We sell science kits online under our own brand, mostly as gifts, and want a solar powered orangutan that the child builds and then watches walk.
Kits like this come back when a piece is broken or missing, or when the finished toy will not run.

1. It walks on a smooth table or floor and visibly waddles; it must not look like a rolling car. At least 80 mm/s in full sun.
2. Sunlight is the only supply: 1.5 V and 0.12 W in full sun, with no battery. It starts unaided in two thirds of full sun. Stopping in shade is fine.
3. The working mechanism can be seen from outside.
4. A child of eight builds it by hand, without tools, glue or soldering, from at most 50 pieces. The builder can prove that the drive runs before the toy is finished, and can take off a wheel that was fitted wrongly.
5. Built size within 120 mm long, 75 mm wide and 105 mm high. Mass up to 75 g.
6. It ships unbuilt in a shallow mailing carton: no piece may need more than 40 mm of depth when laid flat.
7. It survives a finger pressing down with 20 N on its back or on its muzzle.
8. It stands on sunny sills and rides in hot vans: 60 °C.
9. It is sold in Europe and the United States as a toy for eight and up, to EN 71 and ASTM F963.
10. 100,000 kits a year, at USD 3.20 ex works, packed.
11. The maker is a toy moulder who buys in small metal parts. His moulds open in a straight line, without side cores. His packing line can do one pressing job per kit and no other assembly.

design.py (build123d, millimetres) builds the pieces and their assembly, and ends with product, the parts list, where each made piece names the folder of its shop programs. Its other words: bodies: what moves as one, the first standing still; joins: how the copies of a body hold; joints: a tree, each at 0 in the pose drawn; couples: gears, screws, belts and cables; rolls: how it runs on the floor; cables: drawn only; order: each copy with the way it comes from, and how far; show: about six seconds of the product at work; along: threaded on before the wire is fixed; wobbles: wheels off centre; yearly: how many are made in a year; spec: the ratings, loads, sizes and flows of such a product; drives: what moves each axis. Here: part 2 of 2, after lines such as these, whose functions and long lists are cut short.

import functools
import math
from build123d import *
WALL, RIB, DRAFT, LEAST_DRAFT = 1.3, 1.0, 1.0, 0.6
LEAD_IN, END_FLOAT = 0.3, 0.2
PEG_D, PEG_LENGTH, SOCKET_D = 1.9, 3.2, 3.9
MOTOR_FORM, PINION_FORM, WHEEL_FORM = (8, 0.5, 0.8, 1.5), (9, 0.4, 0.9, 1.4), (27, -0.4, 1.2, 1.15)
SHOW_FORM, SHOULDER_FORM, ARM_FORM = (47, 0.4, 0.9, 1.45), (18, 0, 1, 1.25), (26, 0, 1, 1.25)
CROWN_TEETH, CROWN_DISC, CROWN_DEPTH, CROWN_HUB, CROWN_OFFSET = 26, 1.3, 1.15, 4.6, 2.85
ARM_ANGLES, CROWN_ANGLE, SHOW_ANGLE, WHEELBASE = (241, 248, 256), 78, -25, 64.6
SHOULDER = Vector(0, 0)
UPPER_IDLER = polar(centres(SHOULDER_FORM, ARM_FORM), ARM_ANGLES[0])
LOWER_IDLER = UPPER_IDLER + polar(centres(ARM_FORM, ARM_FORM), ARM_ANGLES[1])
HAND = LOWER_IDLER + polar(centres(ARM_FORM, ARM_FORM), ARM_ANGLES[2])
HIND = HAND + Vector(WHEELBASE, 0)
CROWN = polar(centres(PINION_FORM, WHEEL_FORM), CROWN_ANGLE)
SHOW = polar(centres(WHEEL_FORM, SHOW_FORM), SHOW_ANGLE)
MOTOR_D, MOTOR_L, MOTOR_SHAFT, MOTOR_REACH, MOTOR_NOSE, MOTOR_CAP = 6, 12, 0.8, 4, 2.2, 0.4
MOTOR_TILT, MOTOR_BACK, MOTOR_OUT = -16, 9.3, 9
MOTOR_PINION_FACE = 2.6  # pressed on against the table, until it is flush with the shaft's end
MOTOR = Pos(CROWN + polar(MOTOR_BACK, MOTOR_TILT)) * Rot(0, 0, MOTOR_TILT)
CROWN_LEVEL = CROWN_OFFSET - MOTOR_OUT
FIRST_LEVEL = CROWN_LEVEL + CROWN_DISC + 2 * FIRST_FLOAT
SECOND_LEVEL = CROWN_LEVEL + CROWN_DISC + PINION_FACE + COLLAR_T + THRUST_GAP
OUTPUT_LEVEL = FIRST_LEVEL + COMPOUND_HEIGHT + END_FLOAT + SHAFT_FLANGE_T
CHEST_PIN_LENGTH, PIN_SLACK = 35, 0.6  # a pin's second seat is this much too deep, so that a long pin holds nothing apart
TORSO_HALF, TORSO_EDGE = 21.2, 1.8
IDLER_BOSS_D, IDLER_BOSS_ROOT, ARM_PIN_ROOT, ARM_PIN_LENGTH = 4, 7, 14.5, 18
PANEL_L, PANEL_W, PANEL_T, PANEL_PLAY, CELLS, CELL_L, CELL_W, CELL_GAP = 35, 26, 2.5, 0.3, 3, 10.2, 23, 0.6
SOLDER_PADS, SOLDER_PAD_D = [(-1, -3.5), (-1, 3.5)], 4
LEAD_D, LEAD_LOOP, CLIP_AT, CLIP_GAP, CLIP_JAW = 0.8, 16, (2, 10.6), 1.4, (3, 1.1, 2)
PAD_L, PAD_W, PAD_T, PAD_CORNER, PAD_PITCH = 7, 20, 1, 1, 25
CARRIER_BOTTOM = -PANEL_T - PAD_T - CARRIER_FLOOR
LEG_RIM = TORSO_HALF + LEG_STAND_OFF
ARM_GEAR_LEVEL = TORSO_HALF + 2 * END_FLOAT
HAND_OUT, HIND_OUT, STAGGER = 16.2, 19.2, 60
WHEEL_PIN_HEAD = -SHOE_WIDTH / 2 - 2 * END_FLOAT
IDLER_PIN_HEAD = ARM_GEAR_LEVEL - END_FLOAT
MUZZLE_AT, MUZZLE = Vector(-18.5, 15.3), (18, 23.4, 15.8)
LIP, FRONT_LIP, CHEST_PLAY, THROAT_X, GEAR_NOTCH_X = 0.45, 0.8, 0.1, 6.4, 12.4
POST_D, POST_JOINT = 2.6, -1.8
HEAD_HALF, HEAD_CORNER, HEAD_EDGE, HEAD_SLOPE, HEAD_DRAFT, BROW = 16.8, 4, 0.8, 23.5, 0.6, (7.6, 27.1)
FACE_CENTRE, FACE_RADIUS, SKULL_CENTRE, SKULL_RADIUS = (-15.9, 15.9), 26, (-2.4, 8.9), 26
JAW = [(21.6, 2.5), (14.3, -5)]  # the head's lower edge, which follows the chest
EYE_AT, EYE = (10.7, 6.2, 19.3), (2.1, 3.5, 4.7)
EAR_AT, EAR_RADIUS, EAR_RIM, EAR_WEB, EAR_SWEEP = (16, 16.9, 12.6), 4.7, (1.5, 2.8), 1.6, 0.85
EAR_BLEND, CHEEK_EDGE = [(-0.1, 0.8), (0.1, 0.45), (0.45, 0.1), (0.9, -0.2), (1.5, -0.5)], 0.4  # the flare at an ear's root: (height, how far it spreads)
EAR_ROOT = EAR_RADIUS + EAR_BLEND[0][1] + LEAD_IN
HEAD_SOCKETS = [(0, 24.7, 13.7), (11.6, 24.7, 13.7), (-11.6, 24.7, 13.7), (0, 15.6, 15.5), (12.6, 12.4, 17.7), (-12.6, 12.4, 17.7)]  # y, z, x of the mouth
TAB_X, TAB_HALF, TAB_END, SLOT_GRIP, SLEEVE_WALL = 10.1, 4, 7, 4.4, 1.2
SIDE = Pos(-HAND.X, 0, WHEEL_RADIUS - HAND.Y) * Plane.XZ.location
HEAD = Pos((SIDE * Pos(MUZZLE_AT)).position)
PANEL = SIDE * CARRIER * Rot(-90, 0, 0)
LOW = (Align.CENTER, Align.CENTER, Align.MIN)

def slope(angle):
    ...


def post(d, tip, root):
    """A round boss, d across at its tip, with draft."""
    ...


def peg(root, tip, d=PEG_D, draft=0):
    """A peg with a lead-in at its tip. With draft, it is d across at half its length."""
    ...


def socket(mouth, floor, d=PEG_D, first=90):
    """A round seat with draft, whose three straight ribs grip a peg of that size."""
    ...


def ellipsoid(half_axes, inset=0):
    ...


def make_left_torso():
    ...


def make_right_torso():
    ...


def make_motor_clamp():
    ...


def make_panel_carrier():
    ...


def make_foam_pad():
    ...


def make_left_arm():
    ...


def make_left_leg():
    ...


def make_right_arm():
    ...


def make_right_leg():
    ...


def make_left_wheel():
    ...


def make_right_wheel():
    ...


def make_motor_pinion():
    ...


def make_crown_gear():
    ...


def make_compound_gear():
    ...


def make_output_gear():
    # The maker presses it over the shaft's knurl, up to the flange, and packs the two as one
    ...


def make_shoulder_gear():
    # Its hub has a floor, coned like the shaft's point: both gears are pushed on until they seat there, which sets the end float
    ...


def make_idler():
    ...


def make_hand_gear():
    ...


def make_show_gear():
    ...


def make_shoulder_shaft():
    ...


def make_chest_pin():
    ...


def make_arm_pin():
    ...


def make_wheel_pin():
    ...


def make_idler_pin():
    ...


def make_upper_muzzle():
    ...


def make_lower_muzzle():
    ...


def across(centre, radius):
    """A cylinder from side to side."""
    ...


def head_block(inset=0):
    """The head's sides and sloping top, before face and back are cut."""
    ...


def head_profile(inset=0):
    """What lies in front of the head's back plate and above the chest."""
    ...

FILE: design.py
def muzzle_room(grow):
    """The room that the muzzle needs as the head comes down on it."""
    with BuildPart() as part:
        add(ellipsoid(MUZZLE, -grow))
        with BuildSketch(Plane.XY.offset(-2)):
            Ellipse(MUZZLE[0] + grow + 0.05, MUZZLE[1] + grow + 0.05)
        extrude(amount=-MUZZLE[2])
    return part.part


def ear():
    """The right ear: a dish with a rolled rim, swept back from the side of the head."""
    with BuildPart() as part:
        with BuildSketch():
            Rectangle(EAR_WEB, EAR_RADIUS - EAR_RIM[0] / 2, align=(Align.CENTER, Align.MIN))
            with Locations((0, EAR_RADIUS - EAR_RIM[0] / 2)):
                RectangleRounded(EAR_RIM[1], EAR_RIM[0], EAR_RIM[0] / 2 - 0.1)
        revolve(axis=Axis.X)
        split(bisect_by=Plane.XZ.offset(EAR_AT[1] - HEAD_HALF + WALL / 2), keep=Keep.BOTTOM)
        for height, spread in EAR_BLEND:
            with BuildSketch(Plane.XZ.offset(EAR_AT[1] - HEAD_HALF - height)):
                SlotOverall(2 * (EAR_RADIUS + spread), EAR_WEB + 2 * (spread + LEAD_IN), rotation=90)
        loft()
    return Pos(*EAR_AT) * part.solid().transform_geometry(Matrix([[1, EAR_SWEEP, 0, 0], [0, 1, 0, 0], [0, 0, 1, 0]]))


def behind_ear():
    # The strip of cheek behind the right ear is formed from the rear, and has its draft the other way
    x, _, z = EAR_AT
    with BuildPart() as part:
        with BuildSketch(Plane.XY.offset(z)):
            Polygon((x, HEAD_HALF), (30, HEAD_HALF - (30 - x) * slope(HEAD_DRAFT)), (30, HEAD_HALF + 1), (x, HEAD_HALF + 1), align=None)
        extrude(amount=EAR_ROOT, both=True)
    return part.part


def along_head(y, z):
    return Pos(0, y, z) * Rot(0, 90, 0)


def make_face_shell():
    with BuildPart() as room:
        add(head_block(WALL))
        add(across(FACE_CENTRE, FACE_RADIUS + WALL), mode=Mode.SUBTRACT)
        for y, z, mouth in HEAD_SOCKETS:
            with Locations(along_head(y, z)):
                add(post(SOCKET_D, mouth, 0), mode=Mode.SUBTRACT)
            if y or z > EYE_AT[2]:  # a web ties it to the nearest wall
                with BuildSketch(Plane.YZ.offset(mouth - 0.5)):
                    with Locations((y, z)):
                        Rectangle(6, RIB, rotation=90 if z > EYE_AT[2] else 90 - math.copysign(90, y), align=(Align.MIN, Align.CENTER))
                extrude(amount=-mouth, taper=-DRAFT, mode=Mode.SUBTRACT)
    with BuildPart() as part:
        add(head_block())
        add(across(FACE_CENTRE, FACE_RADIUS), mode=Mode.SUBTRACT)
        brow = part.faces().filter_by(GeomType.CYLINDER).sort_by(SortBy.AREA)[-1]
        fillet(brow.edges().sort_by(Axis.Z)[1:], HEAD_EDGE)
        add(head_profile(), mode=Mode.INTERSECT)
        with Locations(*((EYE_AT[0], side * EYE_AT[1], EYE_AT[2]) for side in (1, -1))):
            add(ellipsoid(EYE))
        add(room.part, mode=Mode.SUBTRACT)
        add(muzzle_room(CHEST_PLAY), mode=Mode.SUBTRACT)
        sides = part.edges().filter_by(lambda edge: abs(abs((edge @ 0.5).Y) - HEAD_HALF) < 0.2 and 0 < (edge @ 0.5).Z < TAB_END)
        fillet(sides.sort_by(Axis.X)[:2], CHEEK_EDGE)
        add([behind_ear(), behind_ear().mirror(Plane.XZ)], mode=Mode.SUBTRACT)
        add([ear(), ear().mirror(Plane.XZ)])
        with BuildSketch(Plane.YZ.offset(TAB_X)) as tab:  # plugs into the muzzle
            with Locations((0, TAB_END)):
                Rectangle(2 * TAB_HALF, 6.6, align=(Align.CENTER, Align.MIN))
            chamfer(tab.vertices().group_by(Axis.Y)[0], 2 * LEAD_IN)
        extrude(amount=WALL)
        for y, z, mouth in HEAD_SOCKETS:
            with Locations(along_head(y, z)):
                add(socket(mouth, mouth - PEG_LENGTH - 0.3 if z > EYE_AT[2] else TAB_X + WALL), mode=Mode.SUBTRACT)
    return part.part


def make_head_back():
    with BuildPart() as part:
        add(head_block())
        split(bisect_by=Plane.XY.offset(JAW[0][1]))
        add(across(SKULL_CENTRE, SKULL_RADIUS), mode=Mode.INTERSECT)
        crown = part.faces().filter_by(GeomType.CYLINDER).sort_by(SortBy.AREA)[-1]
        fillet(crown.edges().sort_by(Axis.Z)[1:], HEAD_EDGE / 2)
        add(across(SKULL_CENTRE, SKULL_RADIUS - WALL), mode=Mode.SUBTRACT)
        for y, z, mouth in HEAD_SOCKETS:
            with BuildPart():
                with Locations(along_head(y, z)):
                    add(post(POST_D, mouth, 30))
                    add(peg(mouth, mouth - PEG_LENGTH))
                add(across(SKULL_CENTRE, SKULL_RADIUS - WALL / 2), mode=Mode.INTERSECT)
    return part.part


# ---------------------------------------------------------------- Bought units

def make_motor_can():
    with BuildPart() as part:
        with Locations((0, 0, -MOTOR_L)):
            Cylinder(MOTOR_D / 2, MOTOR_L, align=LOW)
        fillet(part.edges().group_by(Axis.Z)[-1], 0.4)
        Cylinder(MOTOR_NOSE / 2, 0.5, align=LOW)
        with Locations((0, 0, -MOTOR_L)):  # the rear cap lies inside the rim
            Cylinder(MOTOR_D / 2 - 0.5, MOTOR_CAP, align=LOW, mode=Mode.SUBTRACT)
        with Locations((0, 0, 0.5)):
            Hole(MOTOR_SHAFT / 2 + 0.03, MOTOR_L - 1.5)
    return part.part


def make_motor_shaft():
    with BuildPart() as part:
        with Locations((0, 0, 3 - MOTOR_L)):
            Cylinder(MOTOR_SHAFT / 2, MOTOR_REACH + MOTOR_L - 3, align=LOW)
        chamfer(part.edges().group_by(Axis.Z)[-1], 0.1)
    return part.part


def make_solar_cells():
    # Three wide cells in series give the current that a stock motor needs
    with BuildPart() as part:
        with BuildSketch():
            with GridLocations(CELL_L + CELL_GAP, 0, CELLS, 1):
                Rectangle(CELL_L, CELL_W)
                Rectangle(CELL_GAP, CELL_W, mode=Mode.SUBTRACT)
        extrude(amount=-0.3)
    return part.part


def make_solar_conductors():
    with BuildPart() as part:
        with BuildSketch():
            with GridLocations(CELL_L + CELL_GAP, 0, CELLS, 1):
                Rectangle(CELL_GAP, CELL_W)
        extrude(amount=-0.3)
        with Locations(*((*at, -PANEL_T) for at in SOLDER_PADS)):
            Cylinder(SOLDER_PAD_D / 2, 0.1, align=LOW)
    return part.part


def make_solar_panel():
    with BuildPart() as part:
        with BuildSketch():
            RectangleRounded(PANEL_L, PANEL_W, 1)
        extrude(amount=-PANEL_T)
        add([make_solar_cells(), make_solar_conductors()], mode=Mode.SUBTRACT)
    return part.part


# ---------------------------------------------------------------- Assembly

def meshing(phase, form, angle, other):
    """How far a gear is turned that lies at that angle from a gear turned by phase."""
    return angle + 180 - 180 / other[0] - (phase - angle) * form[0] / other[0]


LOWER_PHASE = meshing(0, ARM_FORM, ARM_ANGLES[2] - 180, ARM_FORM)
UPPER_PHASE = meshing(LOWER_PHASE, ARM_FORM, ARM_ANGLES[1] - 180, ARM_FORM)
SHAFT_PHASE = meshing(UPPER_PHASE, ARM_FORM, ARM_ANGLES[0] - 180, SHOULDER_FORM)
SHOW_PHASE = meshing(SHAFT_PHASE, WHEEL_FORM, SHOW_ANGLE, SHOW_FORM) % (360 / SHOW_FORM[0])
SECOND_PHASE = meshing(SHAFT_PHASE, WHEEL_FORM, CROWN_ANGLE, PINION_FORM)
FIRST_PHASE = meshing(SECOND_PHASE, WHEEL_FORM, CROWN_ANGLE + 180, PINION_FORM)
CROWN_PHASE = meshing(FIRST_PHASE, WHEEL_FORM, CROWN_ANGLE, PINION_FORM)
CROWN_RATIO = CROWN_TEETH / MOTOR_FORM[0]
MOTOR_PHASE = (CROWN_PHASE - MOTOR_TILT - 180 / CROWN_TEETH) * CROWN_RATIO
ROTOR = SIDE * MOTOR * Pos(0, 0, -MOTOR_OUT) * Rot(0, -90, 0)


def on(axis, out=0, phase=0):
    """A place on one of the cross axes, that far left of the seam."""
    return SIDE * Pos(axis.X, axis.Y, out) * Rot(0, 0, phase)


def both(axis, out, phase=0):
    """That place on the left, and turned over on the right."""
    return [on(axis, out, phase), on(axis, -out, phase) * Rot(180, 0, 0)]


if __name__ == "__main__":
    compound, shoulder_gear, idler, hand_gear = make_compound_gear(), make_shoulder_gear(), make_idler(), make_hand_gear()
    left_wheel, right_wheel, pad = make_left_wheel(), make_right_wheel(), make_foam_pad()
    chest_pin, arm_pin, idler_pin, wheel_pin = make_chest_pin(), make_arm_pin(), make_idler_pin(), make_wheel_pin()
    assembly = Compound(children=[
        SIDE * make_right_torso(),  # Right torso-1
        SIDE * make_left_torso(),  # Left torso-1
        ROTOR * make_motor_can(),  # Motor can-1
        ROTOR * make_motor_shaft(),  # Motor shaft-1
        ROTOR * Pos(0, 0, MOTOR_REACH - MOTOR_PINION_FACE) * Rot(0, 0, MOTOR_PHASE) * make_motor_pinion(),  # Motor pinion-1
        SIDE * MOTOR * Pos(0, 0, -MOTOR_OUT) * make_motor_clamp(),  # Motor clamp-1
        *[on(axis, -CHEST_PIN_LENGTH / 2) * chest_pin for axis in (CROWN, SHOW)],  # Chest pin
        on(SHOULDER, 0, SHAFT_PHASE) * make_shoulder_shaft(),  # Shoulder shaft-1
        on(CROWN, CROWN_LEVEL, CROWN_PHASE) * make_crown_gear(),  # Crown gear-1
        on(SHOULDER, FIRST_LEVEL, FIRST_PHASE) * compound,  # Compound gear-1
        on(CROWN, SECOND_LEVEL, SECOND_PHASE) * compound,  # Compound gear-2
        on(SHOULDER, OUTPUT_LEVEL, SHAFT_PHASE) * make_output_gear(),  # Output gear-1
        on(SHOW, OUTPUT_LEVEL, SHOW_PHASE) * make_show_gear(),  # Show gear-1
        PANEL * make_panel_carrier(),  # Panel carrier-1
        *[PANEL * Pos(end * PAD_PITCH / 2, 0, -PANEL_T - PAD_T) * pad for end in (-1, 1)],  # Foam pad
        PANEL * make_solar_panel(),  # Solar panel-1
        PANEL * make_solar_cells(),  # Solar cells-1
        PANEL * make_solar_conductors(),  # Solar conductors-1
        on(SHOULDER, TORSO_HALF) * make_left_arm(),  # Left arm-1
        on(SHOULDER, -TORSO_HALF) * make_right_arm(),  # Right arm-1
        *[place * shoulder_gear for place in both(SHOULDER, ARM_GEAR_LEVEL, SHAFT_PHASE)],  # Shoulder gear
        *[place * idler for place in both(UPPER_IDLER, ARM_GEAR_LEVEL, UPPER_PHASE) + both(LOWER_IDLER, ARM_GEAR_LEVEL, LOWER_PHASE)],  # Idler
        *[place * hand_gear for place in both(HAND, ARM_GEAR_LEVEL)],  # Hand gear
        *[place * arm_pin for place in both(UPPER_IDLER, ARM_PIN_ROOT)],  # Arm pin
        *[place * idler_pin for place in both(LOWER_IDLER, IDLER_PIN_HEAD)],  # Idler pin
        on(HIND, LEG_RIM) * make_left_leg(),  # Left leg-1
        on(HIND, -LEG_RIM) * make_right_leg(),  # Right leg-1
        *[place * left_wheel for place in (on(HAND, HAND_OUT, STAGGER), on(HIND, HIND_OUT))],  # Left wheel
        *[place * right_wheel for place in (on(HAND, -HAND_OUT), on(HIND, -HIND_OUT, STAGGER))],  # Right wheel
        *[place * wheel_pin for place in both(HAND, HAND_OUT + WHEEL_PIN_HEAD) + both(HIND, HIND_OUT + WHEEL_PIN_HEAD)],  # Wheel pin
        HEAD * make_lower_muzzle(),  # Lower muzzle-1
        HEAD * make_upper_muzzle(),  # Upper muzzle-1
        HEAD * make_face_shell(),  # Face shell-1
        HEAD * make_head_back(),  # Head back-1
    ])


def spot(place, *offset):
    return list((place * Pos(*offset)).position)


def heading(place, *way):
    return list((place * Pos(*way)).position - place.position)


def made(material, finish, *names):
    return {name: {"folder": name.lower().replace(" ", "_"), "material": material, "finish": finish} for name in names}


LEFT, RIGHT, UP, DOWN = [0, -1, 0], [0, 1, 0], [0, 0, 1], [0, 0, -1]
FINGER = 20  # N
STAGE = WHEEL_FORM[0] / PINION_FORM[0]
CHEST_RATIO = CROWN_RATIO * STAGE ** 3  # 87.8, and 126.8 at the hands: 71 rpm and 116 mm/s
# A stock 3 V motor: 0.95 mN m/A, 10 ohm, 12 mA for its own friction. It runs at 60 mA, and stalls at the 76 mA that the sloping panel gives under a high sun
VOLTS, MOTOR_KT, MOTOR_OHMS, IDLE_AMPS, RUN_AMPS, SUN_AMPS, CHEST_EFFICIENCY = 1.5, 0.00095, 10, 0.012, 0.06, 0.076, 0.65
MOTOR_TORQUE, MOTOR_STALL = (MOTOR_KT * (amps - IDLE_AMPS) for amps in (RUN_AMPS, SUN_AMPS))
MOTOR_SPEED = math.degrees((VOLTS - RUN_AMPS * MOTOR_OHMS) / MOTOR_KT)
# The toy walks forward when the motor turns counterclockwise, seen from its shaft's end, with the red lead on plus
MOTOR_NAME = "coreless motor 6 x 12, shaft 0.8, 10 ohm, CCW, at 1.5 V 0.06 A 9000 rpm"
PANEL_NAME = "small solar panel 1.5 V 0.12 W, 35 x 26 x 2.5, epoxy"
SIDES = (("left", "Left", 1, LEFT), ("right", "Right", 2, RIGHT))


def hinge(name, axis, out):
    return {"name": name, "type": "hinge", "on": "frame", "moves": name, "at": spot(on(axis, out), 0, 0, 0), "axis": LEFT}


def couple(follows, drive, ratio, *between):
    return {"follows": follows, "drive": drive, "ratio": ratio, "between": list(between)}


def put(way, travel, *copies):
    return {"put": list(copies), "from": way, "travel": travel}


def lead(colour, pad, side):
    """From a solder pad, round a slack loop under the carrier, through its clip, and forward to the motor's rear cap."""
    level, lane = CARRIER_BOTTOM - LEAD_D, CLIP_AT[1] + side * LEAD_D / 2
    turn = LEAD_LOOP - (lane - pad[1]) / 2 + side * 1.5
    points = [((*pad, -PANEL_T - LEAD_D / 2), (1, 0, -0.2)), ((turn, pad[1], level), (1, 0, 0)), ((LEAD_LOOP + side * 1.5, (lane + pad[1]) / 2, level), (0, 1, 0)),
              ((turn, lane, level), (-1, 0, 0)), ((CLIP_AT[0] - CLIP_JAW[0] / 2, lane, level), (-1, 0, 0))]
    return {"d": LEAD_D, "finish": colour, "through": [
        *(["frame", spot(PANEL, *at), heading(PANEL, *way)] for at, way in points),
        ["frame", spot(ROTOR, -side * LEAD_D, 0, MOTOR_CAP - MOTOR_L), heading(ROTOR, 0, 0, 1)]]}


product = {
    "name": "Kit",
    "yearly": 100000,
    "pieces": {
        # The shells are a transparent grade of ABS (MABS)
        **made("ABS", "clear #00a5a8 plastic", "Right torso", "Left torso", "Motor clamp", "Panel carrier", "Show gear", "Idler pin", "Left wheel", "Right wheel", "Face shell", "Head back"),
        **made("ABS", "clear #ff8c14 plastic", "Left arm", "Right arm", "Left leg", "Right leg", "Upper muzzle", "Lower muzzle"),
        **made("acetal (POM)", "grey plastic", "Motor pinion", "Crown gear", "Compound gear", "Output gear", "Shoulder gear", "Idler", "Hand gear"),
        **made("cold-heading steel C10C", "nickel", "Shoulder shaft", "Chest pin", "Arm pin", "Wheel pin"),
        **made("foam", "white foam", "Foam pad"),
        "Motor can": {"bought": MOTOR_NAME, "material": "steel, nickel plated", "finish": "nickel", "grams": 1.33},
        "Motor shaft": {"bought": MOTOR_NAME, "material": "stainless steel", "finish": "steel", "grams": 0.07},
        "Solar panel": {"bought": PANEL_NAME, "material": "fibreglass and epoxy", "finish": "black plastic", "grams": 3.5},
        "Solar cells": {"bought": PANEL_NAME, "material": "silicon", "finish": "dark blue", "grams": 0.45},
        "Solar conductors": {"bought": PANEL_NAME, "material": "tinned copper", "finish": "tinned", "grams": 0.1},
    },
    "bodies": {
        "frame": ["Right torso-1"],
        "rotor": ["Motor shaft-1", "Motor pinion-1"],
        "crown": ["Crown gear-1"],
        "first stage": ["Compound gear-1"],
        "second stage": ["Compound gear-2"],
        "shoulder": ["Shoulder shaft-1", "Output gear-1", "Shoulder gear-1", "Shoulder gear-2"],
        "show gear": ["Show gear-1"],
        **{f"{side} {body}": copies for side, Side, k, _ in SIDES for body, copies in (
            ("upper idler", [f"Idler-{k}"]), ("lower idler", [f"Idler-{k + 2}"]),
            ("hand", [f"{Side} wheel-1", f"Hand gear-{k}"]), ("hind wheel", [f"{Side} wheel-2"]))},
    },
    "joins": [  # the output gear is pressed on a knurl, and all else on crush ribs; the pads' glue is their own adhesive film
        ["Left torso-1", "Right torso-1", "press"],
        ["Motor clamp-1", "Right torso-1", "press"],
        ["Panel carrier-1", "Right torso-1", "press"],
        ["Motor pinion-1", "Motor shaft-1", "press"],
        ["Output gear-1", "Shoulder shaft-1", "press"],
        *[join for _, Side, k, _ in SIDES for join in (
            [f"Foam pad-{k}", "Panel carrier-1", "glue"],
            [f"Foam pad-{k}", "Solar panel-1", "glue"],
            [f"Shoulder gear-{k}", "Shoulder shaft-1", "press"],
            [f"Hand gear-{k}", f"{Side} wheel-1", "press"],
            ["Lower muzzle-1", f"{Side} torso-1", "press"],
            [f"{Side} arm-1", f"{Side} torso-1", "press"],
            [f"{Side} leg-1", f"{Side} torso-1", "press"],
            [f"Chest pin-{k}", "Left torso-1", "press"],
            [f"Arm pin-{k}", f"{Side} arm-1", "press"],
            [f"Arm pin-{k}", f"{Side} torso-1", "press"],
            [f"Idler pin-{k}", f"{Side} arm-1", "press"],
            [f"Wheel pin-{k}", f"{Side} arm-1", "press"],
            [f"Wheel pin-{k + 2}", f"{Side} leg-1", "press"])],
        ["Solar cells-1", "Solar panel-1", "glue"],  # the cells come potted in the panel's epoxy
        ["Upper muzzle-1", "Lower muzzle-1", "press"],
        ["Face shell-1", "Upper muzzle-1", "press"],
        ["Head back-1", "Face shell-1", "press"],
    ],
    "joints": [
        hinge("shoulder", SHOULDER, 0),
        {"name": "rotor", "type": "hinge", "on": "frame", "moves": "rotor", "at": spot(ROTOR, 0, 0, 0), "axis": heading(ROTOR, 0, 0, 1)},
        hinge("crown", CROWN, CROWN_LEVEL),
        hinge("first stage", SHOULDER, FIRST_LEVEL),  # runs free on the round of the shoulder shaft
        hinge("second stage", CROWN, SECOND_LEVEL),
        hinge("show gear", SHOW, OUTPUT_LEVEL),
        *[hinge(f"{side} {name}", axis, -way[1] * out) for side, _, _, way in SIDES for name, axis, out in (
            ("upper idler", UPPER_IDLER, ARM_GEAR_LEVEL), ("lower idler", LOWER_IDLER, ARM_GEAR_LEVEL), ("hand", HAND, HAND_OUT), ("hind wheel", HIND, HIND_OUT))],
    ],
    "couples": [
        couple("second stage", "shoulder", -STAGE, "Compound gear-2", "Output gear-1"),
        couple("first stage", "second stage", -STAGE, "Compound gear-1", "Compound gear-2"),
        couple("crown", "first stage", -STAGE, "Crown gear-1", "Compound gear-1"),
        couple("rotor", "crown", CROWN_RATIO, "Motor pinion-1", "Crown gear-1"),
        couple("show gear", "shoulder", -WHEEL_FORM[0] / SHOW_FORM[0], "Show gear-1", "Output gear-1"),
        *[link for side, _, k, _ in SIDES for link in (
            couple(f"{side} upper idler", "shoulder", -SHOULDER_FORM[0] / ARM_FORM[0], f"Idler-{k}", f"Shoulder gear-{k}"),
            couple(f"{side} lower idler", f"{side} upper idler", -1, f"Idler-{k + 2}", f"Idler-{k}"),
            couple(f"{side} hand", f"{side} lower idler", -1, f"Hand gear-{k}", f"Idler-{k + 2}"))],
    ],

    "drives": [{"joint": "shoulder", "by": ["Motor can-1", "Motor shaft-1"], "rated": MOTOR_TORQUE * CHEST_RATIO * CHEST_EFFICIENCY,
                "peak": MOTOR_STALL * CHEST_RATIO * CHEST_EFFICIENCY, "speed": MOTOR_SPEED / CHEST_RATIO, "brake": False}],
    "rolls": {"along": [-1, 0, 0], "driven_by": "right hand", "wobbles": True,
              "wheels": [[f"{side} {name}", f"{Side} wheel-{n}"] for side, Side, _, _ in SIDES for name, n in (("hand", 1), ("hind wheel", 2))]},
    # One rail: the panel gives 1.5 V and up to 80 mA in full sun, straight to the motor, by the red lead (plus) and the black (minus).
    # There is no driver, switch, brake or sensor: shade stops it.
    "cables": [lead("red plastic", SOLDER_PADS[0], 1), lead("black plastic", SOLDER_PADS[1], -1)],
    "order": [
        {"put": ["Left torso-1"]},
        put(RIGHT, 40, "Chest pin-1", "Chest pin-2"),
        {"group": "shaft", "steps": [{"put": ["Shoulder shaft-1"]}, put(LEFT, 30, "Output gear-1")]},  # comes ready pressed
        put(RIGHT, 50, "@shaft"),
        *[put(RIGHT, 40, gear) for gear in ("Show gear-1", "Compound gear-2", "Compound gear-1", "Crown gear-1")],
        # Motor and panel come wired together: the motor is threaded through the carrier before the panel is stuck down
        {"group": "panel", "steps": [{"put": ["Panel carrier-1"]}, put(heading(PANEL, 0, 0, 1), 10, "Foam pad-1", "Foam pad-2"),
                                     put(heading(PANEL, 0, 0, 1), 10, "Solar panel-1", "Solar cells-1", "Solar conductors-1")]},
        {"group": "motor", "steps": [{"put": ["Motor can-1", "Motor shaft-1"]}, put(heading(ROTOR, 0, 0, 1), 6, "Motor pinion-1")]},
        {"group": "right half", "steps": [{"put": ["Right torso-1"]}, put(LEFT, 40, "@panel"), put(LEFT, 30, "@motor"), put(LEFT, 30, "Motor clamp-1")]},
        put(RIGHT, 45, "@right half"),
        *[step for side, Side, k, way in SIDES for inward in [RIGHT if way == LEFT else LEFT] for step in (
            put(way, 10, f"Shoulder gear-{k}"),
            {"group": f"{side} hand", "steps": [{"put": [f"{Side} wheel-1"]}, put(way, 6, f"Hand gear-{k}")]},
            {"group": f"{side} arm", "steps": [
                {"put": [f"{Side} arm-1"]},
                put(inward, 22, f"Arm pin-{k}"),
                put(inward, 15, f"Idler-{k}"),
                put(inward, 15, f"Idler-{k + 2}"),
                put(inward, 15, f"Idler pin-{k}"),
                put(inward, 15, f"@{side} hand"),
                put(inward, 20, f"Wheel pin-{k}")]},
            put(way, 20, f"@{side} arm"),
            {"group": f"{side} leg", "steps": [{"put": [f"{Side} leg-1"]}, put(inward, 15, f"{Side} wheel-2"), put(inward, 20, f"Wheel pin-{k + 2}")]},
            put(way, 20, f"@{side} leg"))],
        {"group": "skull", "steps": [{"put": ["Face shell-1"]}, put([1, 0, 0], 15, "Head back-1")]},
        {"group": "head", "steps": [{"put": ["Lower muzzle-1"]}, put(UP, 15, "Upper muzzle-1"),
                                    {"put": ["@skull"], "from": UP, "travel": 25}]},
        put(UP, 25, "@head"),
    ],
    "show": [{"move": {"shoulder": -1040}, "seconds": 6, "steady": True}],
    # It carries nothing: the loads are a finger's push on its back and on its muzzle, also estimates.
    "spec": {"size": [103, 65, 95], "grams": 55, "volts": VOLTS, "watts": 0.12, "loads": [
        {"on": "Solar panel-1", "newtons": FINGER, "way": DOWN, "at": spot(PANEL, 0, 0, 0)},
        {"on": "Upper muzzle-1", "newtons": FINGER, "way": DOWN, "at": spot(HEAD, 0, 0, MUZZLE[2])}]},
}
